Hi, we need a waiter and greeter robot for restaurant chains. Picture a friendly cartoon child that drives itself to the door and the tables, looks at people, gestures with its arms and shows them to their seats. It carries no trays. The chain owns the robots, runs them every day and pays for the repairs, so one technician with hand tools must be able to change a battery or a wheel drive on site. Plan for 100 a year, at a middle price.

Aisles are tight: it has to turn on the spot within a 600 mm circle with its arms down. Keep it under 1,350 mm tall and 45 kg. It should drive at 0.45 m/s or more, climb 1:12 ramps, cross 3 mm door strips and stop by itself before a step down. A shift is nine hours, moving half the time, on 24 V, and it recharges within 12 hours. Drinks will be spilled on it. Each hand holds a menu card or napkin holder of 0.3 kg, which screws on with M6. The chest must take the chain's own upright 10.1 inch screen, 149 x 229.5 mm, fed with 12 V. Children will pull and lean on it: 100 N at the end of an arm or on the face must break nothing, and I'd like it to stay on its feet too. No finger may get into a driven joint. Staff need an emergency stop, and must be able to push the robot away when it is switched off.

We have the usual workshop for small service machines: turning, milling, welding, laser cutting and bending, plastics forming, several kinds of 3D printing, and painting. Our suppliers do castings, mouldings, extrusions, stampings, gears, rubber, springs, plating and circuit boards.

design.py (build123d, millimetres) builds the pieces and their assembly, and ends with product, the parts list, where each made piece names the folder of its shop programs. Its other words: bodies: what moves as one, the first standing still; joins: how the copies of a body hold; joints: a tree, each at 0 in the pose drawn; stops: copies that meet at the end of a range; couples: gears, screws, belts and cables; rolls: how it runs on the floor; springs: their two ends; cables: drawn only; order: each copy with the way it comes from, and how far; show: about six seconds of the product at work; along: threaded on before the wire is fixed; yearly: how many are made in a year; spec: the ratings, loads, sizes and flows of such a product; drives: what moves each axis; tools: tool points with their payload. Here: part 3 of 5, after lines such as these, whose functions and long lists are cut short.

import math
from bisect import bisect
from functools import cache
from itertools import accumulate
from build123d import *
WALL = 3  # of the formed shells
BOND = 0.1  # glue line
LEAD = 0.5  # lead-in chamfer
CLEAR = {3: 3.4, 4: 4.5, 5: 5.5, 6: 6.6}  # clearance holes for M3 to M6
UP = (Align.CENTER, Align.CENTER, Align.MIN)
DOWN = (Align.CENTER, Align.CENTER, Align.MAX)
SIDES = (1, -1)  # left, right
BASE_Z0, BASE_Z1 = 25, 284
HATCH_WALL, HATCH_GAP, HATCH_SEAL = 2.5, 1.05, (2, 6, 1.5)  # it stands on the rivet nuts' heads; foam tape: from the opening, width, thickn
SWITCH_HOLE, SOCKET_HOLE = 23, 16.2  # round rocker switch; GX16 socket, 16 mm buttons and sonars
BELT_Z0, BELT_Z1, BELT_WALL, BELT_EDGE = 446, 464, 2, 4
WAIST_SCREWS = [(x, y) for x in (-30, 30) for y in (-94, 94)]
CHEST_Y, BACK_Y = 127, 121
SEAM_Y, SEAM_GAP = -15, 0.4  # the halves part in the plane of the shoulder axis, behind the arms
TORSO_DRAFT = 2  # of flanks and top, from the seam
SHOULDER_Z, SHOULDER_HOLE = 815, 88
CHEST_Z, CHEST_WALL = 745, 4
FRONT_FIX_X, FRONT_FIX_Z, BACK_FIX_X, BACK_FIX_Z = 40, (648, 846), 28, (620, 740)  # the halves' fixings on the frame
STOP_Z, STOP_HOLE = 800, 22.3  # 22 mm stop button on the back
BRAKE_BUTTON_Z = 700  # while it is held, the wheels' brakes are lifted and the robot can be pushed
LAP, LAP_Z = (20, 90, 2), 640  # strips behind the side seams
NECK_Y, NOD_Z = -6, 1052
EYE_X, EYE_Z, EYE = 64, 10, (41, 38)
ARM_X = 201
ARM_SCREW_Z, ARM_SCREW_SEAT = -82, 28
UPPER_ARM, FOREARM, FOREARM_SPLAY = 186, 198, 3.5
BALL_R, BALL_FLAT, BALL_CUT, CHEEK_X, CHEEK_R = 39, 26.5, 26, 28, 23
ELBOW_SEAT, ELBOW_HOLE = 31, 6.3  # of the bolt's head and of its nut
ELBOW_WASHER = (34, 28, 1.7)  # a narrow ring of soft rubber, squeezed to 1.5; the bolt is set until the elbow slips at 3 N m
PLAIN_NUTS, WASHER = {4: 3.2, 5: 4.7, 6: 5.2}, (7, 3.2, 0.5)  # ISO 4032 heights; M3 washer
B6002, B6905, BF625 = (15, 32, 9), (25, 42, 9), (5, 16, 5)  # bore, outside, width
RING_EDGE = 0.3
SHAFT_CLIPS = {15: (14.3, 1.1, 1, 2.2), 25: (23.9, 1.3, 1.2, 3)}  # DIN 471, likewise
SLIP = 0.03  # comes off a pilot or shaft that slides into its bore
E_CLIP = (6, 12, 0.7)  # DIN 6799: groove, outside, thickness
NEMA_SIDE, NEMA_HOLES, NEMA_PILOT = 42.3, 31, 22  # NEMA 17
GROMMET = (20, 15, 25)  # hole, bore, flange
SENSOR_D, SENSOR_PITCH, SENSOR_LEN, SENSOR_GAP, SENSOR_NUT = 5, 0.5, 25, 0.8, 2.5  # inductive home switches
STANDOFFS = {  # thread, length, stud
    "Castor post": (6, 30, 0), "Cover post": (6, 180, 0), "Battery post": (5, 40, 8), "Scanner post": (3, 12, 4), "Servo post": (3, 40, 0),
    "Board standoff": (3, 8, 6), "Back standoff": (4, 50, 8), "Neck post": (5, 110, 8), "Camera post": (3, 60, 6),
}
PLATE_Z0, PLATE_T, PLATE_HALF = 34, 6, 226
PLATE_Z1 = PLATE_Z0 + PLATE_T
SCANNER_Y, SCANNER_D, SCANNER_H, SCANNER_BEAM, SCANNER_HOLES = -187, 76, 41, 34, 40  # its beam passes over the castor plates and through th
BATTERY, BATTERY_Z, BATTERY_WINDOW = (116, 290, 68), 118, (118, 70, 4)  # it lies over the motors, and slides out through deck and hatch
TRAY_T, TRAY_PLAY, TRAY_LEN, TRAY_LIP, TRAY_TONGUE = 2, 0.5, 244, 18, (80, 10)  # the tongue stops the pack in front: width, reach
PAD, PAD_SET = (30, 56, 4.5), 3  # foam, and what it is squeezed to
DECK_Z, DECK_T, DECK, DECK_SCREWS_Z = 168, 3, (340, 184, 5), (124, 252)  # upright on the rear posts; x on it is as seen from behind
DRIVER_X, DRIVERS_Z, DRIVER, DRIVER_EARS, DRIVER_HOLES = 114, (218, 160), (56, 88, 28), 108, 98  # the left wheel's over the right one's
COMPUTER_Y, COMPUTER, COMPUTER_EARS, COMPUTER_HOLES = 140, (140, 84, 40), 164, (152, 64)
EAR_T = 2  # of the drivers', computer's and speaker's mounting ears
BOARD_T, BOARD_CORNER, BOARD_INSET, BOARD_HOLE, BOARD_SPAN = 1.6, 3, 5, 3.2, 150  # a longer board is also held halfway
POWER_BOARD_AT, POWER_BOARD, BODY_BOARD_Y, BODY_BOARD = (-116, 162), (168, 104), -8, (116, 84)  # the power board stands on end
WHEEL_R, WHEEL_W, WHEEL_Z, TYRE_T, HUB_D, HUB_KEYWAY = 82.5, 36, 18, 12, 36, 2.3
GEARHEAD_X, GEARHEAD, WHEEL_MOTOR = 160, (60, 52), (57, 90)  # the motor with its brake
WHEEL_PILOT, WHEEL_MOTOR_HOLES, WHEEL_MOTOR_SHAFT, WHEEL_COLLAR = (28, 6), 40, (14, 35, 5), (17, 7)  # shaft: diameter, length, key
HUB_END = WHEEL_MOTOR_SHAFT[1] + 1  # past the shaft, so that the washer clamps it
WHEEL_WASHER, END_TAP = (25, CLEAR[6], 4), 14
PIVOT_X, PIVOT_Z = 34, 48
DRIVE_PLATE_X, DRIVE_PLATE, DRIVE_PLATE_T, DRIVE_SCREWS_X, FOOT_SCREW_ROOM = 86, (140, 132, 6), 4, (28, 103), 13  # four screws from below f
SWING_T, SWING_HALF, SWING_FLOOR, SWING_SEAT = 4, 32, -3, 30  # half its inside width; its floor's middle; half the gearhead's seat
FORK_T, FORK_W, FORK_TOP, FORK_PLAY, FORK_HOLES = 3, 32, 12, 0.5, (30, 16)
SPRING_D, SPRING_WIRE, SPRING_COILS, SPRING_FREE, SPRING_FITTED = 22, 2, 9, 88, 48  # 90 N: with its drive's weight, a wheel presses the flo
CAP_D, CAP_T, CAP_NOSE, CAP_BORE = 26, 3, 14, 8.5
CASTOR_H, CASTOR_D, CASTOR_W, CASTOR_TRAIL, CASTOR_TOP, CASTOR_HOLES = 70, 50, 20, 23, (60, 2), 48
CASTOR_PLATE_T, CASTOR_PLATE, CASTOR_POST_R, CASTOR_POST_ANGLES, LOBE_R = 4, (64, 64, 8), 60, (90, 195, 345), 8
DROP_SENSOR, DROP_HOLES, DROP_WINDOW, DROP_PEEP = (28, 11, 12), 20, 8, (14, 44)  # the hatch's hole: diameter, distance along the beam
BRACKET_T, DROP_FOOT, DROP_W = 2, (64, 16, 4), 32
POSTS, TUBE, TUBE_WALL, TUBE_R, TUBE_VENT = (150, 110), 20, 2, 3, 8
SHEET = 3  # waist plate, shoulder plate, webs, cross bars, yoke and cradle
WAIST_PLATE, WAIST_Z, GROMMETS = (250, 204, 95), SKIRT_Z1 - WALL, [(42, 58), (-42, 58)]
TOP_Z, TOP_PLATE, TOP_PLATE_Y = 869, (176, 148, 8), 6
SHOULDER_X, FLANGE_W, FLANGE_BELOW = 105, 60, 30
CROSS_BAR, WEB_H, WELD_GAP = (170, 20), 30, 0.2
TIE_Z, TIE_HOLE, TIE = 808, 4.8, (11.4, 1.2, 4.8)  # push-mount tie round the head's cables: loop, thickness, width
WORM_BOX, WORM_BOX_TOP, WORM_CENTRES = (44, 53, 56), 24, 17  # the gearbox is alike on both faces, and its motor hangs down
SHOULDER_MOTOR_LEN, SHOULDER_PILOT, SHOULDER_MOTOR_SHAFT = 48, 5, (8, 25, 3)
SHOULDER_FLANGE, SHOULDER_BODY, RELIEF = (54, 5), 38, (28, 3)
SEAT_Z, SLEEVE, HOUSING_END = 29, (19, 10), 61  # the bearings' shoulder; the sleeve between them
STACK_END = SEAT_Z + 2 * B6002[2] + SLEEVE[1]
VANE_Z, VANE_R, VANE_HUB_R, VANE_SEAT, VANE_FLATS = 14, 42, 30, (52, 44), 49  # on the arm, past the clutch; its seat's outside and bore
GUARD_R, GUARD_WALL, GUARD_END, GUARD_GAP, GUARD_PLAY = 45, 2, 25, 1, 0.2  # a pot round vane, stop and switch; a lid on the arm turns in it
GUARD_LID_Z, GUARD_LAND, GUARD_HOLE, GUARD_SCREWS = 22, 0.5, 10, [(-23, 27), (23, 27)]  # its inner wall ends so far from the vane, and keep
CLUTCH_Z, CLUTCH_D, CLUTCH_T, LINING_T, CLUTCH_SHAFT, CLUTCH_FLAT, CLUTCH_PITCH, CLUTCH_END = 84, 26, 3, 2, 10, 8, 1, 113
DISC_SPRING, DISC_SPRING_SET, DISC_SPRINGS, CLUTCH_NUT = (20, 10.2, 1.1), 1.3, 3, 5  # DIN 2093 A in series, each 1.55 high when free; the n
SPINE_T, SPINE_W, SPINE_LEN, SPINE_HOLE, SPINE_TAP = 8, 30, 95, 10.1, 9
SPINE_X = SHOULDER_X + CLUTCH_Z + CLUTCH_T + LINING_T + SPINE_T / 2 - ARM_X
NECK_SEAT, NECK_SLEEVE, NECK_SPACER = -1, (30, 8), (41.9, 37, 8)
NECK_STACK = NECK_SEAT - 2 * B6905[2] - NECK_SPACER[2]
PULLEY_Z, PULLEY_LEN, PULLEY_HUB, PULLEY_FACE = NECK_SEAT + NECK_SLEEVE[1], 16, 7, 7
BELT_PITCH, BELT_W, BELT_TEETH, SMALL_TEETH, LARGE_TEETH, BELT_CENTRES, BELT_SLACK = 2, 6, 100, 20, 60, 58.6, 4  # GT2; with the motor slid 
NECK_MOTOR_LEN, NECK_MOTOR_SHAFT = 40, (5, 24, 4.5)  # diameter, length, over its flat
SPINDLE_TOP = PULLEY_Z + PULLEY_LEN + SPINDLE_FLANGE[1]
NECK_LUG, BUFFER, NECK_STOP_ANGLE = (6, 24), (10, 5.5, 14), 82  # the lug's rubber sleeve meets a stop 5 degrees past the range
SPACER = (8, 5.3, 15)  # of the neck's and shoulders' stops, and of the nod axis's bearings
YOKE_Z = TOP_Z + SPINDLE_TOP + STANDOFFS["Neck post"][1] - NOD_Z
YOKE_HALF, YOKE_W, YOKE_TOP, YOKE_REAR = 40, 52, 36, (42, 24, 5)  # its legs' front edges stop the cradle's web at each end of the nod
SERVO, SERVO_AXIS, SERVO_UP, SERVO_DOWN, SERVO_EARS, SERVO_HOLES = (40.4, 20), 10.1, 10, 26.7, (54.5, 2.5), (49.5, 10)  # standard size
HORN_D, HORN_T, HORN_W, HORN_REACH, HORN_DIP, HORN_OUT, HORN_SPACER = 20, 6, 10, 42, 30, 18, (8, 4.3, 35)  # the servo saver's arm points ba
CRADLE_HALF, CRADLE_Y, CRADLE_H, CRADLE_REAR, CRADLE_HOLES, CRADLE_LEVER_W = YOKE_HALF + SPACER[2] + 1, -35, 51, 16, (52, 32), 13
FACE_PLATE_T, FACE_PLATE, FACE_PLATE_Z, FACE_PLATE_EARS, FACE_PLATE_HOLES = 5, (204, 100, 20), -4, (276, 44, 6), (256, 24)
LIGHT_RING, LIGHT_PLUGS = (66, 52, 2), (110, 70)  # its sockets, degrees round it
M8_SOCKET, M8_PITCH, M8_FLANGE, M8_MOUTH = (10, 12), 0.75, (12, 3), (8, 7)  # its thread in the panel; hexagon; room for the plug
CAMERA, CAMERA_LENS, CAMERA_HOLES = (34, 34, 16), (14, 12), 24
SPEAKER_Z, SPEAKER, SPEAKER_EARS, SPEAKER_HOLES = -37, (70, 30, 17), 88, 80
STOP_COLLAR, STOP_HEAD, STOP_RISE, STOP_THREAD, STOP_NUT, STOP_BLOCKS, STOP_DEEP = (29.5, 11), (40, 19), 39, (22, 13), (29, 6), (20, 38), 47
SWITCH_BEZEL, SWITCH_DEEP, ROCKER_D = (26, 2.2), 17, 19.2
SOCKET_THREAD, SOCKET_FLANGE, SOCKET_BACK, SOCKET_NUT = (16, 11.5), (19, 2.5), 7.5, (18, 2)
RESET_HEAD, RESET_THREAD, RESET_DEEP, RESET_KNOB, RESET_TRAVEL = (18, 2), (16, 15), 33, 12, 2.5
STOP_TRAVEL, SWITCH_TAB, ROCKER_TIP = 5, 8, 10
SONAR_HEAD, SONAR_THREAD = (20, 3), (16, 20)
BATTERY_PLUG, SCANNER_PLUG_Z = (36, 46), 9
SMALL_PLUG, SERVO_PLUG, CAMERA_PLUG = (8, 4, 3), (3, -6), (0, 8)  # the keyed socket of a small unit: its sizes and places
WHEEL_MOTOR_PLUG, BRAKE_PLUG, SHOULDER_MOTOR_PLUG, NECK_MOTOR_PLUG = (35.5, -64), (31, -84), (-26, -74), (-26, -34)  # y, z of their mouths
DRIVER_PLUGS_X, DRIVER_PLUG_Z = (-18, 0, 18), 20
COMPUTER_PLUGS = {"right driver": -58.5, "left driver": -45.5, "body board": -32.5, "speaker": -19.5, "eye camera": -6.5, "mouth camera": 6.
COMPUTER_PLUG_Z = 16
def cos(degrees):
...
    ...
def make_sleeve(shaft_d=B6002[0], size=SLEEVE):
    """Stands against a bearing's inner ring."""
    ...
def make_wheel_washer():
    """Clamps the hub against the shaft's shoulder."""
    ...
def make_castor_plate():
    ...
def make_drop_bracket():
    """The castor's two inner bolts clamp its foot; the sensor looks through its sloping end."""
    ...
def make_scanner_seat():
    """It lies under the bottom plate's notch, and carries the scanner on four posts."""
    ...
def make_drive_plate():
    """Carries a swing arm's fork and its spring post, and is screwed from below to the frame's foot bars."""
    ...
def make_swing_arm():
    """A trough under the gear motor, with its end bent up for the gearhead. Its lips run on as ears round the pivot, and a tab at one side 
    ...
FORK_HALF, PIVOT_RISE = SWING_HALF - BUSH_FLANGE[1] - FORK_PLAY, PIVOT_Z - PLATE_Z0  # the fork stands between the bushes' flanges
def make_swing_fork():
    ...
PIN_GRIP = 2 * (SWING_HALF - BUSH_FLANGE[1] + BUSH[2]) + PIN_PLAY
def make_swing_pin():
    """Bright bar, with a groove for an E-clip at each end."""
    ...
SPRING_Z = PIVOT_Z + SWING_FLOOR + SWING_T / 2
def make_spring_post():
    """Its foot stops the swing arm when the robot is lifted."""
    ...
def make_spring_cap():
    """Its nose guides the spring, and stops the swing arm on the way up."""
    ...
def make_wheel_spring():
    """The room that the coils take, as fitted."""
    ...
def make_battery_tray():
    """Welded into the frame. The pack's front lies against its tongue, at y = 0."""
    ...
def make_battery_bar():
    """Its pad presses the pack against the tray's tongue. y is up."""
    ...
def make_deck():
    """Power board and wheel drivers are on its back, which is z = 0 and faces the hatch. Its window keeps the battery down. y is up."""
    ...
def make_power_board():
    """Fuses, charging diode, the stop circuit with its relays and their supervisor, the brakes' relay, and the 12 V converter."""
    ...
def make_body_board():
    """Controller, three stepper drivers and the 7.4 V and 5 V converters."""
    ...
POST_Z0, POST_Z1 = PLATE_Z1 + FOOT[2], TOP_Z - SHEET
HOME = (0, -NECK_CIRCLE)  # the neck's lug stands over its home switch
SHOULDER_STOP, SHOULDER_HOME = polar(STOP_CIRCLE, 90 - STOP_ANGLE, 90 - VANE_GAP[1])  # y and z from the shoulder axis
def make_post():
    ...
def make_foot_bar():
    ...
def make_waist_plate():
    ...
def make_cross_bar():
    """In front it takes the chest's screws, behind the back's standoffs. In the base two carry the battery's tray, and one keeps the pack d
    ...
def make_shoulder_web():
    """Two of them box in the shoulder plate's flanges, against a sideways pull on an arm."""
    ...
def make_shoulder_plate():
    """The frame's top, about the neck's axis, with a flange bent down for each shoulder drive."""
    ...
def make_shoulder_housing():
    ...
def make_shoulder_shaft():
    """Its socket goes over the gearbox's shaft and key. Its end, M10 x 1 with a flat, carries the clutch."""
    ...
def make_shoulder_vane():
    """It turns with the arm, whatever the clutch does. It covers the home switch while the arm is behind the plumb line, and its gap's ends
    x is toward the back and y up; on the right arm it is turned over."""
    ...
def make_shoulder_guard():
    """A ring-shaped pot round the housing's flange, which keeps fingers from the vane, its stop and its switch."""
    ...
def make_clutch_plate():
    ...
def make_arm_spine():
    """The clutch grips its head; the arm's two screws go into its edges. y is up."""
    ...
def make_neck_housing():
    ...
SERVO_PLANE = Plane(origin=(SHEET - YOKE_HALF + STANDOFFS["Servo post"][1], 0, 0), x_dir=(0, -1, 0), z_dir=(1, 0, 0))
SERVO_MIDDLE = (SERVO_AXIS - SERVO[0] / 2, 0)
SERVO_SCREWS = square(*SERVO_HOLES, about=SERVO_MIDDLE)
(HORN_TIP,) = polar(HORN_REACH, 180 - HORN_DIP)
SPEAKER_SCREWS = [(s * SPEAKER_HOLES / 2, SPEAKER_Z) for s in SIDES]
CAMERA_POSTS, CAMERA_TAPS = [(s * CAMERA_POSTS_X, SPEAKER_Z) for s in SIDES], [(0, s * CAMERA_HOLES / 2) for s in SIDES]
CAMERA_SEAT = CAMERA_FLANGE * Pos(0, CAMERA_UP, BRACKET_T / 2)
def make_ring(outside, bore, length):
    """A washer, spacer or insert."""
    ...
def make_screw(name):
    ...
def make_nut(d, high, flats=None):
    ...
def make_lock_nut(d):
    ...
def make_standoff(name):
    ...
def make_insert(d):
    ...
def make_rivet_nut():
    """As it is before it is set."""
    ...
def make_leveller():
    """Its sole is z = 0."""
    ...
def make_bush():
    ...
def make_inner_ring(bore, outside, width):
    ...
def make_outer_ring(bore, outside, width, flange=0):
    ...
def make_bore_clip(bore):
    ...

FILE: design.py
@cache
def make_shaft_clip(shaft):
    groove, _, thick, broad = SHAFT_CLIPS[shaft]
    with BuildPart() as clip:
        with BuildSketch():
            with Locations((0, 0.2 * broad)):
                Circle(groove / 2 + 0.8 * broad)
            with Locations(*polar(groove / 2 + 0.8 * broad, -72, -108)):
                Circle(0.75 * broad)
                Circle(0.35 * broad, mode=Mode.SUBTRACT)
            Circle(groove / 2, mode=Mode.SUBTRACT)
            Rectangle(1.4 * broad, 2 * groove, align=(Align.CENTER, Align.MAX), mode=Mode.SUBTRACT)
        extrude(amount=thick)
    return clip.part


@cache
def make_e_clip():
    groove, outside, thick = E_CLIP
    with BuildPart() as clip:
        add(make_ring(outside, groove, thick))
        Box(outside, 0.85 * groove, 2 * thick, align=(Align.MIN, Align.CENTER, Align.CENTER), mode=Mode.SUBTRACT)
    return clip.part


@cache
def make_disc_spring():
    outside, bore, thick = DISC_SPRING
    with BuildPart() as disc:
        revolve(half_section([(outside / 2, 0), (outside / 2, thick), (bore / 2, DISC_SPRING_SET), (bore / 2, DISC_SPRING_SET - thick)]), Axis.Z)
    return disc.part


@cache
def make_grommet():
    hole, bore, flange = (d / 2 for d in GROMMET)
    with BuildPart() as grommet:
        revolve(half_section([(bore, 2), (bore, -SHEET - 2), (flange, -SHEET - 2), (flange, -SHEET), (hole, -SHEET), (hole, 0), (flange, 0), (flange, 2)]), Axis.Z)
        fillet(grommet.edges().filter_by(GeomType.CIRCLE).filter_by(lambda e: e.radius > hole + 1), 0.8)
    return grommet.part


WEBS_Y = (SEAM_Y - FLANGE_W / 2 + SHEET, SEAM_Y + FLANGE_W / 2)  # their rear faces


@cache
def make_cable_tie():
    """Its barb snaps behind the rear web, whose front is z = 0."""
    loop, thick, width = TIE
    reach, peg = WEBS_Y[1] - SHEET - NECK_Y, TIE_HOLE / 2 - 0.05
    with BuildPart() as tie:
        revolve(half_section([(0, -SHEET - 4), (peg - 1, -SHEET - 4), (peg + 0.5, -SHEET - BOND), (peg, -SHEET - BOND), (peg, 0), (5, 0), (5, 1.2), (2, 2), (2, reach), (0, reach)]), Axis.Z)
        extrude(circles(Plane.XZ, [(0, reach)], loop + 2 * thick), width / 2, both=True)
        extrude(circles(Plane.XZ, [(0, reach)], loop), width, both=True, mode=Mode.SUBTRACT)
    return tie.part


@cache
def make_pad():
    with BuildPart() as pad:
        Box(*PAD, align=DOWN)
    return pad.part


# ======== Motors, wheels and belt


def output_room(d):
    r = d / 2 + 0.05
    with BuildPart() as room:
        revolve(half_section([(0, -5.05), (r + 2, -5.05), (r + 2, -2.95), (r, -2.95), (r, 10), (0, 10)]), Axis.Z)
    return room.part


def keyed_output(motor_shaft, collar_d):
    d, length, key = motor_shaft
    with BuildPart() as output:
        with Locations((0, 0, -5)):
            Cylinder((d - SLIP) / 2, length + 5, align=UP)
            Cylinder(collar_d / 2 + 2, 2, align=UP)  # inside the gearhead
        chamfer(output.edges().group_by(Axis.Z)[-1], LEAD)
        with BuildSketch(Plane.XZ):
            with Locations((0, length - 2)):
                SlotOverall(length - 11, key - SLIP, rotation=90, align=(Align.MAX, Align.CENTER))
        extrude(amount=d / 2 + 0.4 * key)
    return output.part


@cache
def make_wheel_motor():
    (side, long), (can, can_len) = GEARHEAD, WHEEL_MOTOR
    with BuildPart() as case:
        extrude(rounded_window(Plane.XY, (0, 0), (side, side, 6)), -long)
        Cylinder(can / 2, long + can_len, align=DOWN)
        fillet(case.edges().group_by(Axis.Z)[0], 3)
        Cylinder((WHEEL_PILOT[0] - SLIP) / 2, WHEEL_PILOT[1], align=UP)
        with Locations((0, *WHEEL_MOTOR_PLUG)):
            Box(20, 14, 12, align=(Align.CENTER, Align.MAX, Align.CENTER))  # keyed socket for the phases and Hall sensors
        add(small_plug(facing((0, BRAKE_PLUG[0] - SMALL_PLUG[2], BRAKE_PLUG[1]), (0, 1, 0))))
        add(output_room(WHEEL_COLLAR[0]), mode=Mode.SUBTRACT)
        extrude(circles(Plane.XY, square(WHEEL_MOTOR_HOLES), 5), -12, mode=Mode.SUBTRACT)
    return case.part


@cache
def make_wheel_motor_output():
    with BuildPart() as output:
        add(keyed_output(WHEEL_MOTOR_SHAFT, WHEEL_COLLAR[0]))
        with Locations((0, 0, WHEEL_COLLAR[1])):
            Cylinder(WHEEL_COLLAR[0] / 2, WHEEL_COLLAR[1] + 5, align=DOWN)
        with Locations((0, 0, WHEEL_MOTOR_SHAFT[1])):
            add(tapped_hole(6, END_TAP), mode=Mode.SUBTRACT)
    return output.part


def stepper_body(top, length, socket):
    """A 42 mm stepper behind z = top, with its socket on the side of -y."""
    with BuildPart() as body:
        with Locations((0, 0, top)):
            Box(NEMA_SIDE, NEMA_SIDE, length, align=DOWN)
        chamfer(body.edges().filter_by(Axis.Z), 4.5)
        with Locations((0, *socket)):
            Box(16, 10, 7, align=(Align.CENTER, Align.MIN, Align.CENTER))
    return body.part


WORM_FACES = [facing((s * WORM_BOX[0] / 2, 0, 0), (s, 0, 0)) for s in SIDES]


@cache
def make_shoulder_motor():
    """Its output lies along x, and plugs into either face."""
    with BuildPart() as case:
        extrude(rounded_window(Plane.YZ, (0, WORM_BOX_TOP - WORM_BOX[2] / 2), (*WORM_BOX[1:], 4)), WORM_BOX[0] / 2, both=True)
        with Locations((0, WORM_CENTRES, 0)):
            add(stepper_body(WORM_BOX_TOP - WORM_BOX[2], SHOULDER_MOTOR_LEN, SHOULDER_MOTOR_PLUG))
        for face in WORM_FACES:
            with Locations(face):
                Cylinder((NEMA_PILOT - SLIP) / 2, SHOULDER_PILOT, align=UP)
                add(output_room(SHOULDER_MOTOR_SHAFT[0]), mode=Mode.SUBTRACT)
            extrude(circles(Plane(face), square(NEMA_HOLES), 3), -8, mode=Mode.SUBTRACT)
    return case.part


@cache
def make_shoulder_motor_output():
    return keyed_output(SHOULDER_MOTOR_SHAFT, SHOULDER_MOTOR_SHAFT[0])


@cache
def make_neck_motor():
    with BuildPart() as case:
        add(stepper_body(0, NECK_MOTOR_LEN, NECK_MOTOR_PLUG))
        Cylinder(NEMA_PILOT / 2, 2, align=UP)
        Cylinder(NECK_MOTOR_SHAFT[0] / 2 + 0.05, 14, mode=Mode.SUBTRACT)
        extrude(circles(Plane.XY, square(NEMA_HOLES), 3), -4.5, mode=Mode.SUBTRACT)
    return case.part


@cache
def make_neck_motor_shaft():
    d, length, over_flat = NECK_MOTOR_SHAFT
    with BuildPart() as shaft:
        with Locations((0, 0, -6)):
            Cylinder(d / 2, length + 6, align=UP)
        with Locations((over_flat - d / 2, 0, length)):
            Box(d, d, 15, align=(Align.MIN, Align.CENTER, Align.MAX), mode=Mode.SUBTRACT)
    return shaft.part


def pitch_radius(teeth):
    return teeth * BELT_PITCH / (2 * math.pi)


SMALL_PULLEY = (SMALL_TEETH, NECK_MOTOR_SHAFT[0], 16, 3, NECK_MOTOR_SHAFT[2] - NECK_MOTOR_SHAFT[0] / 2)  # teeth, bore, hub, set screw, its tip
LARGE_PULLEY = (LARGE_TEETH, B6905[0], 42, 4, B6905[0] / 2)
SET_SCREW_Z, SET_SCREW_LEN = PULLEY_LEN - PULLEY_HUB / 2, 6
BELT_ANGLE = math.degrees(math.asin((pitch_radius(LARGE_TEETH) - pitch_radius(SMALL_TEETH)) / BELT_CENTRES))
BELT_RUN = BELT_CENTRES * cos(BELT_ANGLE)


def belt_point(s, out):
    """The point s along the belt, clockwise from where it leaves the large pulley; the small pulley lies on +x."""
    large, small = pitch_radius(LARGE_TEETH), pitch_radius(SMALL_TEETH)
    wrap = small * math.radians(180 - 2 * BELT_ANGLE)
    if s < BELT_RUN:
        return Vector(s, large + out).rotate(Axis.Z, -BELT_ANGLE)
    if s < BELT_RUN + wrap:
        return Vector(BELT_CENTRES, 0) + Vector(0, small + out).rotate(Axis.Z, -BELT_ANGLE - math.degrees((s - BELT_RUN) / small))
    if s < 2 * BELT_RUN + wrap:
        return Vector(2 * BELT_RUN + wrap - s, -large - out).rotate(Axis.Z, BELT_ANGLE)
    return Vector(0, -large - out).rotate(Axis.Z, BELT_ANGLE - math.degrees((s - 2 * BELT_RUN - wrap) / large))


BELT_START = BELT_RUN + pitch_radius(SMALL_TEETH) * math.radians(90 - BELT_ANGLE)  # a tooth lies on the line of centres


@cache
def make_belt_loop():
    length = 2 * BELT_START + pitch_radius(LARGE_TEETH) * math.radians(180 + 2 * BELT_ANGLE)
    tooth = [(-0.6, -0.25), (-0.35, -0.95), (0.35, -0.95), (0.6, -0.25)]
    places = [BELT_START + k * length / BELT_TEETH for k in range(BELT_TEETH)]
    with BuildPart() as belt:
        with BuildSketch():
            Polygon(*[belt_point(s % length, 0.38) for s in places[::-1]], align=None)
            Polygon(*[belt_point((s + u) % length, out) for s in places for u, out in tooth][::-1], align=None, mode=Mode.SUBTRACT)
        extrude(amount=BELT_W)
    return belt.part


@cache
def make_pulley(teeth, bore, hub, screw, _):
    tip = pitch_radius(teeth) - 0.25
    with BuildPart() as pulley:
        with BuildSketch(Plane.XY.offset(1)):
            Circle(tip)
            with PolarLocations(tip, teeth):
                Polygon((0.3, 0.75), (-0.75, 0.45), (-0.75, -0.45), (0.3, -0.75), align=None, mode=Mode.SUBTRACT)
        extrude(amount=PULLEY_FACE)
        Cylinder(hub / 2, 1, align=UP)
        with Locations((0, 0, PULLEY_LEN)):
            Cylinder(hub / 2, PULLEY_LEN - PULLEY_FACE - 1, align=DOWN)
        Cylinder(bore / 2, PULLEY_LEN, align=UP, mode=Mode.SUBTRACT)
        chamfer(pulley.edges(Select.LAST).filter_by(GeomType.CIRCLE), RING_EDGE)
        extrude(circles(Plane.YZ, [(0, SET_SCREW_Z)], screw), hub, mode=Mode.SUBTRACT)
    return pulley.part


@cache
def make_set_screw(d):
    with BuildPart() as screw:
        Cylinder(d / 2, SET_SCREW_LEN, align=DOWN)
        chamfer(screw.edges().group_by(Axis.Z)[0], 0.12 * d)
        with BuildSketch():
            RegularPolygon(d / 4, 6, major_radius=False)
        extrude(amount=-d / 2, mode=Mode.SUBTRACT)
    return screw.part


def small_plug(at):
    with BuildPart() as socket:
        with Locations(at):
            Box(*SMALL_PLUG, align=UP)
    return socket.part


@cache
def make_servo():
    with BuildPart() as case:
        extrude(rounded_window(Plane.XY.offset(-SERVO_DOWN), SERVO_MIDDLE, (*SERVO, 1)), SERVO_DOWN + SERVO_UP)
        extrude(rounded_window(Plane.XY, SERVO_MIDDLE, (SERVO_EARS[0], SERVO[1], 1.6)), SERVO_EARS[1])
        Cylinder(6.5, SERVO_UP + 1.6, align=UP)
        add(small_plug(facing((SERVO_PLUG[0], SERVO[1] / 2, SERVO_PLUG[1]), (0, 1, 0))))
        extrude(circles(Plane.XY, SERVO_SCREWS, 4.4), SERVO_EARS[1], mode=Mode.SUBTRACT)
        extrude(circles(Plane.XY.offset(SERVO_UP - 3), [(0, 0)], 6), HORN_OUT, mode=Mode.SUBTRACT)
    return case.part


@cache
def make_servo_horn():
    """The output spline with its servo saver, whose sprung arm gives way before the gears do."""
    with BuildPart() as horn:
        with BuildSketch(Plane.XY.offset(HORN_OUT)):
            Circle(HORN_D / 2)
            SlotCenterPoint(Vector(HORN_TIP) / 2, HORN_TIP, HORN_W)
            with Locations(HORN_TIP):
                Circle(4 / 2, mode=Mode.SUBTRACT)
        extrude(amount=-HORN_T)
        with Locations((0, 0, HORN_OUT)):
            Cylinder(5.9 / 2, HORN_OUT - SERVO_UP + 2.5, align=DOWN)
    return horn.part


@cache
def make_wheel_hub():
    rim, web, end = WHEEL_R - TYRE_T, HUB_END - 6, WHEEL_Z + WHEEL_W
    (d, _, key), hub = WHEEL_MOTOR_SHAFT, HUB_D / 2
    near = [(d / 2, WHEEL_COLLAR[1]), (hub, WHEEL_COLLAR[1]), (hub, web), (rim - 4, web), (rim - 3, WHEEL_Z), (rim, WHEEL_Z)]
    far = [(rim, end), (rim - 3, end), (rim - 4, HUB_END), (d / 2, HUB_END)]
    with BuildPart() as wheel:
        revolve(half_section(near + far), Axis.Z)
        extrude(circles(Plane.XY, polar((rim + hub) / 2, *range(0, 360, 60)), 26), end, mode=Mode.SUBTRACT)
        Box(key, d / 2 + HUB_KEYWAY, end, align=(Align.CENTER, Align.MAX, Align.MIN), mode=Mode.SUBTRACT)
    return wheel.part


@cache
def make_tyre():
    with BuildPart() as tyre:
        with Locations((0, 0, WHEEL_Z)):
            Cylinder(WHEEL_R, WHEEL_W, align=UP)
            fillet(tyre.edges().filter_by(GeomType.CIRCLE), 6)
            Cylinder(WHEEL_R - TYRE_T, WHEEL_W, align=UP, mode=Mode.SUBTRACT)
    return tyre.part


CASTOR_AXLE = Plane(origin=(0, CASTOR_TRAIL, CASTOR_D / 2 - CASTOR_H), x_dir=(0, 1, 0), z_dir=(1, 0, 0))


@cache
def make_castor_top():
    side, thick = CASTOR_TOP
    with BuildPart() as top:
        extrude(rounded_window(Plane.XY, (0, 0), (side, side, 5)), -thick)
        revolve(half_section([(0, -thick), (0, -14), (5, -14), (5, -12.1), (4, -12.1), (4, -5.9), (18, -5.9), (14, -thick)]), Axis.Z)  # upper race and king pin
        extrude(circles(Plane.XY, square(CASTOR_HOLES), 6.2), -thick, mode=Mode.SUBTRACT)
    return top.part


@cache
def make_castor_fork():
    leg = CASTOR_W / 2 + 3.5
    with BuildPart() as fork:
        extrude(bent_section(Plane.XZ, [(-leg, -CASTOR_H), (-leg, -11), (leg, -11), (leg, -CASTOR_H)], 2), CASTOR_D, both=True)
        with BuildSketch(Plane.YZ) as side:
            Polygon((-20, -10), (-20, -16), (CASTOR_TRAIL - 4, -53), (CASTOR_TRAIL + 9, -53), (20, -10), align=None)
            fillet(side.vertices().group_by(Axis.Y)[0], 5)
        extrude(amount=CASTOR_D, both=True, mode=Mode.INTERSECT)
        revolve(half_section([(4, -10), (20, -10), (18.4, -6), (4, -6)]), Axis.Z)  # lower race
        Cylinder(4.1, 30, mode=Mode.SUBTRACT)
        with Locations(CASTOR_AXLE):
            Cylinder(3, 2 * leg + 8)
    return fork.part


@cache
def make_castor_wheel():
    with BuildPart() as wheel:
        with Locations(CASTOR_AXLE):
            Cylinder(CASTOR_D / 2, CASTOR_W)
            fillet(wheel.edges().filter_by(GeomType.CIRCLE), 3)
            Cylinder(7.4, CASTOR_W + 4.8)
            Cylinder(3.05, 2 * CASTOR_W, mode=Mode.SUBTRACT)
    return wheel.part


# ======== Electric units


@cache
def make_battery():
    with BuildPart() as battery:
        Box(*BATTERY, align=UP)
        fillet(battery.edges(), 4)
        with Locations((BATTERY_PLUG[0], BATTERY[1] / 2, BATTERY_PLUG[1])):
            Box(16, 8, 9)  # XT60 socket
    return battery.part


@cache
def make_scanner():
    r, beam = SCANNER_D / 2, SCANNER_BEAM
    with BuildPart() as scanner:
        revolve(half_section([(0, 0), (r, 0), (r, beam - 12), (r - 2, beam - 10), (r - 2, beam - 4), (r - 3, beam - 4), (r - 3, beam + 3), (r - 2, beam + 3), (r - 4, SCANNER_H), (0, SCANNER_H)]), Axis.Z)
        with Locations((0, r, SCANNER_PLUG_Z)):
            Box(14, 6, 7)
        extrude(circles(Plane.XY, square(SCANNER_HOLES), 3), 5, mode=Mode.SUBTRACT)
    return scanner.part


@cache
def make_drop_sensor():
    with BuildPart() as sensor:
        extrude(rounded_window(Plane.XY, (0, 0), (*DROP_SENSOR[:2], 2)), DROP_SENSOR[2])
        Cylinder(DROP_WINDOW / 2 - 1, 1, align=DOWN)  # lens
        add(small_plug(Pos(0, 0, DROP_SENSOR[2])))
        extrude(circles(Plane.XY, [(s * DROP_HOLES / 2, 0) for s in SIDES], CLEAR[3]), DROP_SENSOR[2], mode=Mode.SUBTRACT)
    return sensor.part


@cache
def make_wheel_driver():
    with BuildPart() as driver:
        Box(*DRIVER, align=UP)
        extrude(rounded_window(Plane.XY, (0, 0), (DRIVER[0], DRIVER_EARS, 3)), EAR_T)
        with Locations(*[(x, DRIVER[1] / 2, DRIVER_PLUG_Z) for x in DRIVER_PLUGS_X]):
            Box(12, 2, 9)
        extrude(circles(Plane.XY, [(0, s * DRIVER_HOLES / 2) for s in SIDES], CLEAR[4]), EAR_T, mode=Mode.SUBTRACT)
    return driver.part

@cache
def make_computer():
    length, width, height = COMPUTER
    with BuildPart() as computer:
        Box(*COMPUTER, align=UP)
        extrude(rounded_window(Plane.XY, (0, 0), (COMPUTER_EARS, width, 4)), EAR_T)
        with Locations((0, 0, height)):
            with GridLocations(10, 1, 13, 1):
                Box(6, width, 16, mode=Mode.SUBTRACT)  # cooling fins
        with Locations(*[(x, width / 2, COMPUTER_PLUG_Z) for x in COMPUTER_PLUGS.values()]):
            Box(11, 3, 7)
        extrude(circles(Plane.XY, square(*COMPUTER_HOLES), CLEAR[3]), EAR_T, mode=Mode.SUBTRACT)
    return computer.part


@cache
def make_home_switch():
    """Its face is z = 0."""
    with BuildPart() as switch:
        Cylinder(SENSOR_D / 2, SENSOR_LEN, align=UP)
    return switch.part


LIGHT_SOCKETS = polar((LIGHT_RING[0] + LIGHT_RING[1]) / 4, *LIGHT_PLUGS)


@cache
def make_eye_light():
    with BuildPart() as light:
        add(make_ring(*LIGHT_RING))
        for (x, y), angle in zip(LIGHT_SOCKETS, LIGHT_PLUGS):
            add(small_plug(Pos(x, y, LIGHT_RING[2]) * Rot(0, 0, angle + 90)))
    return light.part


@cache
def make_head_socket():
    """Its flange seats on z = 0."""
    with BuildPart() as socket:
        with BuildSketch():
            RegularPolygon(M8_FLANGE[0] / 2, 6, major_radius=False)
        extrude(amount=M8_FLANGE[1])
        Cylinder(M8_SOCKET[0] / 2, M8_SOCKET[1], align=DOWN)
        with Locations((0, 0, M8_FLANGE[1])):
            Cylinder(M8_MOUTH[0] / 2, M8_MOUTH[1], align=DOWN, mode=Mode.SUBTRACT)
            Cylinder(M8_MOUTH[0] / 3, M8_MOUTH[1], align=DOWN)
    return socket.part


@cache
def make_camera():
    with BuildPart() as camera:
        extrude(rounded_window(Plane.XY, (0, 0), (*CAMERA[:2], 4)), CAMERA[2])
        Cylinder(CAMERA_LENS[0] / 2, CAMERA[2] + CAMERA_LENS[1], align=UP)
        add(small_plug(facing((CAMERA[0] / 2, *CAMERA_PLUG), (1, 0, 0))))
        extrude(circles(Plane.XY, CAMERA_TAPS, 3), 6, mode=Mode.SUBTRACT)
    return camera.part


@cache
def make_speaker():
    with BuildPart() as speaker:
        extrude(rounded_window(Plane.XY, (0, 0), (*SPEAKER[:2], 4)), SPEAKER[2])
        extrude(rounded_window(Plane.XY, (0, 0), (SPEAKER_EARS, 10, 4)), EAR_T)
        add(small_plug(facing((0, SPEAKER[1] / 2, SPEAKER[2] / 2), (0, 1, 0))))
        extrude(rounded_window(Plane.XY.offset(SPEAKER[2]), (0, 0), (SPEAKER[0] - 10, SPEAKER[1] - 6, 11)), -2, mode=Mode.SUBTRACT)
        extrude(circles(Plane.XY, [(x, 0) for x, _ in SPEAKER_SCREWS], CLEAR[3]), EAR_T, mode=Mode.SUBTRACT)
    return speaker.part


@cache
def make_stop_body():
    with BuildPart() as body:
        Cylinder(STOP_COLLAR[0] / 2, STOP_COLLAR[1], align=UP)
        Cylinder(STOP_THREAD[0] / 2, STOP_THREAD[1], align=DOWN)
        with Locations((0, 0, STOP_COLLAR[1] - STOP_TRAVEL - 1)):
            Cylinder(9.1, STOP_RISE, align=UP, mode=Mode.SUBTRACT)
    return body.part


@cache
def make_stop_head():
    with BuildPart() as head:
        with Locations((0, 0, STOP_RISE)):
            Cylinder(STOP_HEAD[0] / 2, STOP_HEAD[1], align=DOWN)
            fillet(head.edges().group_by(Axis.Z)[-1], STOP_HEAD[1] / 2)
            Cylinder(9, STOP_RISE - STOP_COLLAR[1] + 1, align=DOWN)
    return head.part


@cache
def make_stop_contacts():
    with BuildPart() as contacts:
        with Locations((0, 0, -STOP_THREAD[1])):
            Box(STOP_COLLAR[0], STOP_COLLAR[0], 6, align=DOWN)
            Box(*STOP_BLOCKS, STOP_DEEP - STOP_THREAD[1], align=DOWN)
        add(small_plug(facing((0, 0, -STOP_DEEP), (0, 0, -1))))
    return contacts.part


@cache
def make_switch_body():
    r = SWITCH_HOLE / 2 - 0.05
    with BuildPart() as body:
        Cylinder(SWITCH_BEZEL[0] / 2, SWITCH_BEZEL[1], align=UP)
        Cylinder(r, SWITCH_DEEP, align=DOWN)
        with BuildSketch(Plane.XZ):  # its wings snap behind the panel
            Polygon((r, 1 - SWITCH_DEEP), (r + 0.7, -HATCH_WALL - BOND), (-r - 0.7, -HATCH_WALL - BOND), (-r, 1 - SWITCH_DEEP), align=None)
        extrude(amount=2.5, both=True)
        Sphere(ROCKER_D / 2 + 0.1, mode=Mode.SUBTRACT)
        with Locations(*[(0, s * 3.5, -SWITCH_DEEP) for s in SIDES]):
            Box(6.3, 0.8, SWITCH_TAB, align=DOWN)
    return body.part


@cache
def make_switch_rocker():
    with BuildPart() as rocker:
        Sphere(ROCKER_D / 2, rotation=(0, 90, 0))
        split(bisect_by=Plane.XY.offset(SWITCH_BEZEL[1] + 1).rotated((ROCKER_TIP, 0, 0)), keep=Keep.BOTTOM)
    return rocker.part


@cache
def make_reset_body():
    with BuildPart() as body:
        Cylinder(RESET_HEAD[0] / 2, RESET_HEAD[1], align=UP)
        Cylinder(RESET_THREAD[0] / 2, RESET_THREAD[1], align=DOWN)
        Cylinder(RESET_THREAD[0] / 2 - 1, RESET_DEEP, align=DOWN)
        with Locations((0, 0, -RESET_TRAVEL - 1)):
            Cylinder(RESET_KNOB / 2 + 0.1, RESET_DEEP, align=UP, mode=Mode.SUBTRACT)
    return body.part


@cache
def make_reset_knob():
    with BuildPart() as knob:
        with Locations((0, 0, -1)):
            Cylinder(RESET_KNOB / 2, RESET_HEAD[1] + 1.3, align=UP)
    return knob.part


@cache
def make_sonar():
    with BuildPart() as sonar:
        Cylinder(SONAR_HEAD[0] / 2, SONAR_HEAD[1], align=UP)
        chamfer(sonar.edges().group_by(Axis.Z)[-1], 2 * LEAD)
        Cylinder(SONAR_THREAD[0] / 2, SONAR_THREAD[1], align=DOWN)
        add(small_plug(facing((0, 0, -SONAR_THREAD[1]), (0, 0, -1))))
    return sonar.part


@cache
def make_charging_socket():
    """The panel's back lies on z = 0."""
    with BuildPart() as socket:
        Cylinder(SOCKET_THREAD[0] / 2, SOCKET_THREAD[1], align=UP)
        Cylinder(SOCKET_FLANGE[0] / 2, SOCKET_FLANGE[1], align=DOWN)
        Cylinder(SOCKET_THREAD[0] / 2, SOCKET_BACK, align=DOWN)
        Cylinder(6.6, SOCKET_THREAD[1], align=UP, mode=Mode.SUBTRACT)
        extrude(circles(Plane.XY.offset(-SOCKET_BACK - 4.5), polar(3.8, 30, 150, 270), 2), SOCKET_BACK + SOCKET_THREAD[1] + 2.5)
    return socket.part


# ======== Places

FLIP = Rot(0, 180, 0)
TURNS = [Rot(0, 0, 90 - 90 * s) for s in SIDES]
WHEEL_UNITS = [turn * Pos(GEARHEAD_X, 0, WHEEL_R) * Plane.YZ.location for turn in TURNS]
SHOULDERS = [Pos(0, SEAM_Y, SHOULDER_Z) * turn * Pos(SHOULDER_X, 0, 0) * Plane.YZ.location for turn in TURNS]
ARMS = [Pos(s * ARM_X, SEAM_Y, SHOULDER_Z) * turn for s, turn in zip(SIDES, TURNS)]
ELBOWS = [arm * Pos(0, 0, -UPPER_ARM) for arm in ARMS]
ELBOW_AXES = [elbow * Plane.YZ.location for elbow in ELBOWS]
NECK, HEAD = Pos(0, NECK_Y, TOP_Z), Pos(0, NECK_Y, NOD_Z)
NECK_MOTOR = NECK * Pos(0, BELT_CENTRES, -SHEET) * Rot(0, 0, 90)
PULLEYS = [NECK * Pos(0, y, PULLEY_Z) * Rot(0, 0, 90) for y in (0, BELT_CENTRES)]
FACE_PLATE_BACK = HEAD * Plane.XZ.offset(-CRADLE_Y).location
FACE_PLATE_FRONT = FACE_PLATE_BACK * Pos(0, 0, FACE_PLATE_T)
IDLERS, NOD_DRIVE = [HEAD * facing((s * YOKE_HALF, 0, 0), (s, 0, 0)) for s in SIDES], HEAD * SERVO_PLANE.location
EARS = [HEAD, HEAD * FLIP]
CAMERA_BRACKET = FACE_PLATE_FRONT * Pos(0, SPEAKER_Z, STANDOFFS["Camera post"][1])
CAMERAS = [FACE_PLATE_FRONT * Pos(-EYE_X, EYE_Z, 0), CAMERA_BRACKET * CAMERA_SEAT]
STOP_BUTTON, BRAKE_BUTTON = (facing((0, BACK_Y, z), (0, 1, 0)) for z in (STOP_Z, BRAKE_BUTTON_Z))
SONARS = [PANEL_PLANE.location * Pos(*at) for at in SONAR_HOLES]
MAIN_SWITCH, RESET_BUTTON, CHARGING_SOCKET = (PANEL_PLANE.location * Pos(x, 0, z) for x, z in zip(PANEL_HOLES, (0, 0, -HATCH_WALL)))
COVER_BLOCKS = [Pos(x, y, PLATE_Z1) * Rot(0, 0, 0 if y > 0 else 180) for x, y in COVER_SCREWS]
PILLARS = [facing((x, -PILLAR_Y - PILLAR_LEN, z), (0, 1, 0)) for x, z in FRONT_FIXINGS]
SEAM_LEAN = math.degrees(math.atan2(torso_row(LAP_Z + 10)[5] - torso_row(LAP_Z - 10)[5], 20))
SEAM_STRIPS = [Pos(0, SEAM_Y, LAP_Z) * turn * Pos(torso_row(LAP_Z)[5] - WALL - BOND - LAP[2] - LAP[0] / 2 * tan(TORSO_DRAFT), 0, 0) * Rot(0, SEAM_LEAN, 0) * Plane.YZ.location for turn in TURNS]
FORKS = [turn * Pos(PIVOT_X, 0, PLATE_Z0) * Rot(0, 0, 90) for turn in TURNS]
PIVOTS = [fork * Pos(0, 0, PIVOT_RISE) * Plane.YZ.location for fork in FORKS]
CASTOR_BOLTS = [[mount * Pos(-math.copysign(1, x * y) * a, -b, 0) for a, b in square(CASTOR_HOLES)] for mount, (x, y) in zip(CASTOR_MOUNTS, CASTORS)]
BOLT_TOPS = [[at * Pos(0, 0, CASTOR_PLATE_T + bracket) for at, bracket in zip(bolts, (BRACKET_T, 0, BRACKET_T, 0))] for bolts in CASTOR_BOLTS]
BOLT_FEET = [[at * Pos(0, 0, -CASTOR_TOP[1]) * FLIP for at in bolts] for bolts in CASTOR_BOLTS]
COVER_POSTS = [tops[0] for tops in BOLT_TOPS]  # each stands on a castor's bolt, under the cover's ledge
DECK_BACK = Plane(origin=(0, DECK_Y, 0), x_dir=(-1, 0, 0), z_dir=(0, 1, 0)).location
DECK_FRONT = Plane.XZ.offset(DECK_T - DECK_Y).location
DRIVERS = [DECK_BACK * Pos(DRIVER_X, z, 0) * Rot(0, 0, -90) for z in DRIVERS_Z]
SCANNER = Pos(0, SCANNER_Y, PLATE_Z0 + STANDOFFS["Scanner post"][1])
BATTERY_BAR_Z = STANDOFFS["Battery post"][1]
BOARD_RISE = STANDOFFS["Board standoff"][1]
BOARDS = [DECK_BACK * Pos(*POWER_BOARD_AT, BOARD_RISE) * Rot(0, 0, 90), Pos(0, BODY_BOARD_Y, WAIST_Z + BOARD_RISE)]
BOARD_FEET = [board * Pos(x, y, -BOARD_RISE) for board, size in zip(BOARDS, (POWER_BOARD, BODY_BOARD)) for x, y in board_holes(size)]
TRAY_BAR_Z, KEEPER_Z = BATTERY_Z - TRAY_T - CROSS_BAR[1] / 2, BATTERY_MIDDLE + (BATTERY_WINDOW[1] + CROSS_BAR[1]) / 2
CROSS_BARS = [(y, z) for y, heights in ((SHEET - PILLAR_Y, FRONT_FIX_Z), (PILLAR_Y, BACK_FIX_Z), (SHEET - PILLAR_Y, (KEEPER_Z, TRAY_BAR_Z)), ((POSTS[1] - TUBE) / 2, (TRAY_BAR_Z,))) for z in heights]  # their rear faces
BEARINGS_Z, NECK_BEARINGS_Z = (SEAT_Z, STACK_END - B6002[2]), (NECK_SEAT - B6905[2], NECK_STACK)
CLUTCH_FACES = list(accumulate((CLUTCH_Z, CLUTCH_T, LINING_T, SPINE_T, LINING_T, CLUTCH_T)))  # plate, lining, spine, lining, plate, spring
SPRING_STACK = [Pos(0, 0, CLUTCH_FACES[5] + (k + k % 2) * DISC_SPRING_SET) * Rot(180 * (k % 2), 0, 0) for k in range(DISC_SPRINGS)]


def on_flanges(point, z):
    """Places on both flanges of the shoulder plate, z out from their inner faces."""
    return [facing((s * (SHOULDER_X + z), SEAM_Y + point[0], SHOULDER_Z + point[1]), (s, 0, 0)) for s in SIDES]


HOME_SWITCHES = [at * FLIP for at in on_flanges(SHOULDER_HOME, VANE_Z - SENSOR_GAP)] + [NECK * Pos(*HOME, SPINDLE_TOP - NECK_LUG[1] - SENSOR_GAP) * FLIP]
HOME_NUTS_Z = [VANE_Z - SENSOR_GAP] * 2 + [SPINDLE_TOP - NECK_LUG[1] - SENSOR_GAP + SHEET]


def on(points, z, frame=Pos()):
    """Places on a level face, for what comes from above."""
    return [frame * Pos(x, y, z) for x, y in points]


def under(points, z, frame=Pos()):
    return [place * FLIP for place in on(points, z, frame)]


if __name__ == "__main__":
    assembly = Compound(children=[
        Pos(0, 0, PLATE_Z0) * make_bottom_plate(),  # Bottom plate-1

        *[unit * make_wheel_motor() for unit in WHEEL_UNITS],  # Wheel motor
        *[unit * make_wheel_motor_output() for unit in WHEEL_UNITS],  # Wheel motor output
        *[at * make_screw("Wheel motor screw") for unit in WHEEL_UNITS for at in on(square(WHEEL_MOTOR_HOLES), SWING_T, unit)],  # Wheel motor screw
        *[unit * make_wheel_hub() for unit in WHEEL_UNITS],  # Wheel hub
        *[unit * make_tyre() for unit in WHEEL_UNITS],  # Tyre
        *[unit * Pos(0, 0, HUB_END) * make_wheel_washer() for unit in WHEEL_UNITS],  # Wheel washer
        *[unit * Pos(0, 0, HUB_END + WHEEL_WASHER[2]) * make_screw("Wheel screw") for unit in WHEEL_UNITS],  # Wheel screw
        *[turn * Pos(PIVOT_X, 0, PIVOT_Z) * make_swing_arm() for turn in TURNS],  # Swing arm
        *[pivot * end * Pos(0, 0, -SWING_HALF) * make_bush() for pivot in PIVOTS for end in (Pos(), FLIP)],  # Swing bush
        *[turn * Pos(0, 0, PLATE_Z0 - DRIVE_PLATE_T) * make_drive_plate() for turn in TURNS],  # Drive plate
        *[at * make_screw("Drive plate screw") for at in under(DRIVE_SCREWS, PLATE_Z0 - DRIVE_PLATE_T)],  # Drive plate screw
        *[fork * make_swing_fork() for fork in FORKS],  # Swing fork
        *[pivot * make_swing_pin() for pivot in PIVOTS],  # Swing pin
        *[pivot * Rot(0, 0, -90) * end * Pos(0, 0, PIN_GRIP / 2) * make_e_clip() for pivot in PIVOTS for end in (Pos(), Rot(180, 0, 0))],  # E-clip
        *[at * make_screw("Swing screw") for at in under(SWING_SCREWS, PLATE_Z0 - DRIVE_PLATE_T)],  # Swing screw
        *[at * make_lock_nut(5) for at in on(SWING_SCREWS, PLATE_Z0 + FORK_T)],  # Swing nut
        *[at * make_spring_post() for at in on(SPRING_POSTS, PLATE_Z0)],  # Spring post
        *[at * make_screw("Spring post screw") for at in under(SPRING_POSTS, PLATE_Z0 - DRIVE_PLATE_T)],  # Spring post screw
        *[at * make_wheel_spring() for at in on(SPRING_POSTS, SPRING_Z)],  # Wheel spring
        *[at * make_spring_cap() for at in on(SPRING_POSTS, SPRING_Z + SPRING_FITTED)],  # Spring cap
        *[at * make_screw("Spring cap screw") for at in on(SPRING_POSTS, SPRING_Z + SPRING_FITTED + CAP_T)],  # Spring cap screw

        *[mount * make_castor_top() for mount in CASTOR_MOUNTS],  # Castor top
        *[at * make_castor_fork() for at in on(CASTORS, CASTOR_H)],  # Castor fork
        *[at * make_castor_wheel() for at in on(CASTORS, CASTOR_H)],  # Castor wheel
        *[at * make_screw("Castor screw") for feet, tops in zip(BOLT_FEET, BOLT_TOPS) for at in feet[:1] + tops[1:]],  # Castor screw
        *[at * make_lock_nut(6) for feet in BOLT_FEET for at in feet[1:]],  # Castor nut
        *[mount * make_castor_plate() for mount in CASTOR_MOUNTS],  # Castor plate
        *[at * make_standoff("Castor post") for at in on(CASTOR_POSTS, PLATE_Z1)],  # Castor post
        *[at * make_screw("Castor post screw") for at in under(CASTOR_POSTS, PLATE_Z0)],  # Castor post screw
        *[at * make_screw("Castor plate screw") for at in on(CASTOR_POSTS, CASTOR_H + CASTOR_PLATE_T)],  # Castor plate screw
        *[at * make_standoff("Cover post") for at in COVER_POSTS],  # Cover post
        *[at * Pos(0, 0, STANDOFFS["Cover post"][1]) * make_nut(6, PLAIN_NUTS[6]) for at in COVER_POSTS],  # Cover post nut
        *[at * Pos(0, 0, BASE_Z1 - WALL - at.position.Z) * FLIP * make_leveller() for at in COVER_POSTS],  # Cover leveller

        SCANNER * make_scanner(),  # Laser scanner-1
        Pos(0, SCANNER_Y, PLATE_Z0 - SHEET) * make_scanner_seat(),  # Scanner seat-1
        *[at * make_standoff("Scanner post") for at in under(square(SCANNER_HOLES), 0, SCANNER)],  # Scanner post
        *[at * make_screw("Scanner screw") for at in under(SCANNER_SCREWS, PLATE_Z0 - SHEET)],  # Scanner screw
        *[at * make_screw("Scanner seat screw") for at in under(SCANNER_SEAT_SCREWS, PLATE_Z0 - SHEET)],  # Scanner seat screw
        *[at * make_drop_bracket() for at in DROP_BRACKETS],  # Drop bracket
        *[at * make_drop_sensor() for at in DROP_SENSORS],  # Drop sensor
        *[sensor * Pos(s * DROP_HOLES / 2, 0, DROP_SENSOR[2]) * make_screw("Drop sensor screw") for sensor in DROP_SENSORS for s in SIDES],  # Drop sensor screw
        Pos(0, BATTERY_Y - BATTERY[1] / 2, BATTERY_Z - TRAY_T) * make_battery_tray(),  # Battery tray-1
        *[at * make_standoff("Battery post") for at in on(BATTERY_POSTS, 0, DECK_BACK)],  # Battery post
        Pos(0, BATTERY_Y, BATTERY_Z) * make_battery(),  # Battery-1
        DECK_BACK * Pos(0, BATTERY_MIDDLE, BATTERY_BAR_Z) * make_pad(),  # Battery pad-1
        DECK_BACK * Pos(0, BATTERY_MIDDLE, BATTERY_BAR_Z) * make_battery_bar(),  # Battery bar-1
        *[at * make_screw("Battery screw") for at in on(BATTERY_POSTS, BATTERY_BAR_Z + SHEET, DECK_BACK)],  # Battery screw
        DECK_BACK * make_deck(),  # Deck-1
        *[at * make_screw("Deck screw") for at in on(DECK_BOLTS, 0, DECK_BACK)],  # Deck screw
        *[at * make_nut(5, PLAIN_NUTS[5]) for at in on(DECK_BOLTS, 0, DECK_FRONT)],  # Deck spacer nut
        *[at * make_lock_nut(5) for at in on(DECK_BOLTS, PLAIN_NUTS[5] + TUBE, DECK_FRONT)],  # Deck nut
        *[at * make_wheel_driver() for at in DRIVERS],  # Wheel driver
        *[at * make_screw("Driver screw") for at in on(DRIVER_SCREWS, EAR_T, DECK_BACK)],  # Driver screw
        Pos(0, COMPUTER_Y, PLATE_Z1) * make_computer(),  # Computer-1
        *[at * make_screw("Computer screw") for at in on(COMPUTER_SCREWS, PLATE_Z1 + EAR_T)],  # Computer screw
        BOARDS[0] * make_power_board(),  # Power board-1
        BOARDS[1] * make_body_board(),  # Body board-1
        *[foot * make_standoff("Board standoff") for foot in BOARD_FEET],  # Board standoff
        *[foot * Pos(0, 0, BOARD_RISE + BOARD_T) * make_screw("Board screw") for foot in BOARD_FEET],  # Board screw

        *[Pos(0, s * POSTS[1] / 2, PLATE_Z1) * make_foot_bar() for s in SIDES],  # Foot bar
        *[at * make_post() for at in on(square(*POSTS), POST_Z0)],  # Post
        Pos(0, 0, WAIST_Z) * make_waist_plate(),  # Waist plate-1
        *[Pos(0, y, z) * Plane.XZ.location * make_cross_bar() for y, z in CROSS_BARS],  # Cross bar
        NECK * make_shoulder_plate(),  # Shoulder plate-1
        *[Pos(0, y, SHOULDER_Z) * Plane.XZ.location * make_shoulder_web() for y in WEBS_Y],  # Shoulder web
        Pos(0, WEBS_Y[1] - SHEET, TIE_Z) * Plane.XZ.location * make_cable_tie(),  # Cable tie-1
        *[at * make_screw("Foot screw") for at in under(FOOT_SCREWS, PLATE_Z0)],  # Foot screw
        *[at * make_grommet() for at in on(GROMMETS, WAIST_Z) + [HEAD * Pos(0, 0, YOKE_Z + SHEET)]],  # Grommet

        Pos() * make_base_cover(),  # Base cover-1
        *[at * make_cover_block() for at in COVER_BLOCKS],  # Cover block
        *[at * FLIP * make_insert(5) for at in COVER_BLOCKS],  # Cover insert
        *[at * make_screw("Cover screw") for at in under(COVER_SCREWS, PLATE_Z0)],  # Cover screw
        *[at * make_rivet_nut() for at in hatch_screw_places(0)],  # Hatch nut
        Pos() * make_hatch(),  # Hatch-1
        Pos() * make_hatch_seal(),  # Hatch seal-1
        *[at * make_screw("Hatch screw") for at in hatch_screw_places(HATCH_GAP + HATCH_WALL)],  # Hatch screw
        RESET_BUTTON * make_reset_body(),  # Reset button-1
        RESET_BUTTON * make_reset_knob(),  # Reset button knob-1
        RESET_BUTTON * FLIP * Pos(0, 0, HATCH_WALL) * make_nut(RESET_THREAD[0], SOCKET_NUT[1], SOCKET_NUT[0]),  # Reset button nut-1
        MAIN_SWITCH * make_switch_body(),  # Main switch-1
        MAIN_SWITCH * make_switch_rocker(),  # Main switch rocker-1
        CHARGING_SOCKET * make_charging_socket(),  # Charging socket-1
        CHARGING_SOCKET * Pos(0, 0, HATCH_WALL) * make_nut(SOCKET_THREAD[0], SOCKET_NUT[1], SOCKET_NUT[0]),  # Charging socket nut-1
        *[at * make_sonar() for at in SONARS],  # Sonar
        *[at * FLIP * Pos(0, 0, HATCH_WALL) * make_nut(SONAR_THREAD[0], SOCKET_NUT[1], SOCKET_NUT[0]) for at in SONARS],  # Sonar nut
        Pos() * make_skirt(),  # Skirt-1
        Pos() * make_belt(),  # Belt-1
        *[at * make_screw("Waist screw") for at in on(WAIST_SCREWS, BELT_Z1)],  # Waist screw

        Pos() * make_torso_front(),  # Torso front-1
        Pos(0, -CHEST_Y - BOND - CHEST_WALL, CHEST_Z) * Rot(-90, 0, 0) * make_chest_frame(),  # Chest frame-1
        *[at * make_chest_pillar() for at in PILLARS],  # Chest pillar
        *[at * Pos(0, 0, PILLAR_LEN) * make_insert(4) for at in PILLARS],  # Chest insert
        *[at * Pos(0, 0, PILLAR_LEN + SHEET) * make_screw("Chest screw") for at in PILLARS],  # Chest screw
        *[at * make_seam_strip() for at in SEAM_STRIPS],  # Seam strip
        Pos() * make_torso_back(),  # Torso back-1
        *[facing((x, PILLAR_Y, z), (0, 1, 0)) * make_standoff("Back standoff") for x, z in BACK_FIXINGS],  # Back standoff
        *[Pos(x, PILLAR_Y - SHEET, z) * Plane.XZ.location * make_nut(4, PLAIN_NUTS[4]) for x, z in BACK_FIXINGS],  # Back standoff nut
        *[facing((x, BACK_Y, z), (0, 1, 0)) * make_screw("Back screw") for x, z in BACK_FIXINGS],  # Back screw
        STOP_BUTTON * make_stop_body(),  # Stop button-1
        STOP_BUTTON * make_stop_head(),  # Stop button head-1
        STOP_BUTTON * Pos(0, 0, -WALL - STOP_NUT[1]) * make_ring(STOP_NUT[0], STOP_THREAD[0], STOP_NUT[1]),  # Stop button nut-1
        STOP_BUTTON * make_stop_contacts(),  # Stop button contacts-1
        BRAKE_BUTTON * make_reset_body(),  # Brake button-1
        BRAKE_BUTTON * make_reset_knob(),  # Brake button knob-1
        BRAKE_BUTTON * FLIP * Pos(0, 0, WALL) * make_nut(RESET_THREAD[0], SOCKET_NUT[1], SOCKET_NUT[0]),  # Brake button nut-1

        *[Pos(s * (SHOULDER_X - WORM_BOX[0] / 2), SEAM_Y, SHOULDER_Z) * make_shoulder_motor() for s in SIDES],  # Shoulder motor
        *[unit * make_shoulder_motor_output() for unit in SHOULDERS],  # Shoulder motor output
        *[unit * make_shoulder_housing() for unit in SHOULDERS],  # Shoulder housing
        *[at * make_screw("Shoulder motor screw") for unit in SHOULDERS for at in on(square(NEMA_HOLES), SHEET + SHOULDER_FLANGE[1], unit)],  # Shoulder motor screw
        *[at * make_home_switch() for at in HOME_SWITCHES],  # Home switch
        *[at * Pos(0, 0, z) * make_nut(SENSOR_D, SENSOR_NUT) for at, z in zip(HOME_SWITCHES, HOME_NUTS_Z)],  # Home switch nut
        *[at * make_ring(*SPACER) for at in on_flanges(SHOULDER_STOP, SHEET)],  # Shoulder stop
        *[at * make_screw("Shoulder stop screw") for at in on_flanges(SHOULDER_STOP, SHEET + SPACER[2])],  # Shoulder stop screw
        *[at * FLIP * make_lock_nut(5) for at in on_flanges(SHOULDER_STOP, 0)],  # Shoulder stop nut
        *[unit * make_shoulder_guard() for unit in SHOULDERS],  # Shoulder guard
        *[at * make_screw("Guard screw") for unit in SHOULDERS for at in on(GUARD_SCREWS, SHEET + GUARD_WALL, unit)],  # Guard screw
        *[unit * make_shoulder_shaft() for unit in SHOULDERS],  # Shoulder shaft
        *[unit * Pos(0, 0, z) * make_inner_ring(*B6002) for unit in SHOULDERS for z in BEARINGS_Z],  # Bearing inner ring
        *[unit * Pos(0, 0, z) * make_outer_ring(*B6002) for unit in SHOULDERS for z in BEARINGS_Z],  # Bearing outer ring
        *[unit * Pos(0, 0, SEAT_Z + B6002[2]) * make_sleeve() for unit in SHOULDERS],  # Sleeve
        *[unit * Pos(0, 0, STACK_END) * make_bore_clip(B6002[1]) for unit in SHOULDERS],  # Bore circlip
        *[unit * Pos(0, 0, STACK_END) * make_shaft_clip(B6002[0]) for unit in SHOULDERS],  # Shaft circlip
        *[unit * Pos(0, 0, z) * make_clutch_plate() for unit in SHOULDERS for z in CLUTCH_FACES[::4]],  # Clutch plate

        *[unit * Pos(0, 0, z) * make_ring(CLUTCH_D, DISC_SPRING[1], LINING_T) for unit in SHOULDERS for z in CLUTCH_FACES[1:4:2]],  # Clutch lining
        *[unit * Pos(0, 0, CLUTCH_FACES[2]) * make_arm_spine() for unit in SHOULDERS],  # Arm spine
        *[unit * at * make_disc_spring() for unit in SHOULDERS for at in SPRING_STACK],  # Disc spring
        *[unit * Pos(0, 0, CLUTCH_FACES[5] + DISC_SPRINGS * DISC_SPRING_SET) * make_nut(CLUTCH_SHAFT, CLUTCH_NUT) for unit in SHOULDERS],  # Clutch nut

        *[arm * make_shoulder_bend() for arm in ARMS],  # Shoulder bend
        *[Pos(s * (SHOULDER_X + VANE_Z + SHEET / 2) - SHEET / 2, SEAM_Y, SHOULDER_Z) * Plane.YZ.location * make_shoulder_vane() for s in SIDES],  # Shoulder vane
        *[elbow * make_upper_arm() for elbow in ELBOWS],  # Upper arm
        *[arm * facing((SPINE_X, s * ARM_SCREW_SEAT, ARM_SCREW_Z), (0, s, 0)) * make_screw("Arm screw") for arm in ARMS for s in SIDES],  # Arm screw
        *[Pos(elbow.position) * make_elbow_ball() for elbow in ELBOWS],  # Elbow ball
        *[elbow * make_forearm() for elbow in ELBOWS],  # Forearm
        *[elbow * WRIST_PLANE.location * make_insert(6) for elbow in ELBOWS],  # Wrist insert
        *[axis * way * Pos(0, 0, BALL_FLAT) * make_ring(*ELBOW_WASHER) for axis in ELBOW_AXES for way in (Pos(), FLIP)],  # Elbow washer
        *[axis * Pos(0, 0, ELBOW_SEAT) * make_screw("Elbow bolt") for axis in ELBOW_AXES],  # Elbow bolt
        *[axis * FLIP * Pos(0, 0, ELBOW_SEAT) * make_lock_nut(6) for axis in ELBOW_AXES],  # Elbow nut

        NECK * make_neck_housing(),  # Neck housing-1
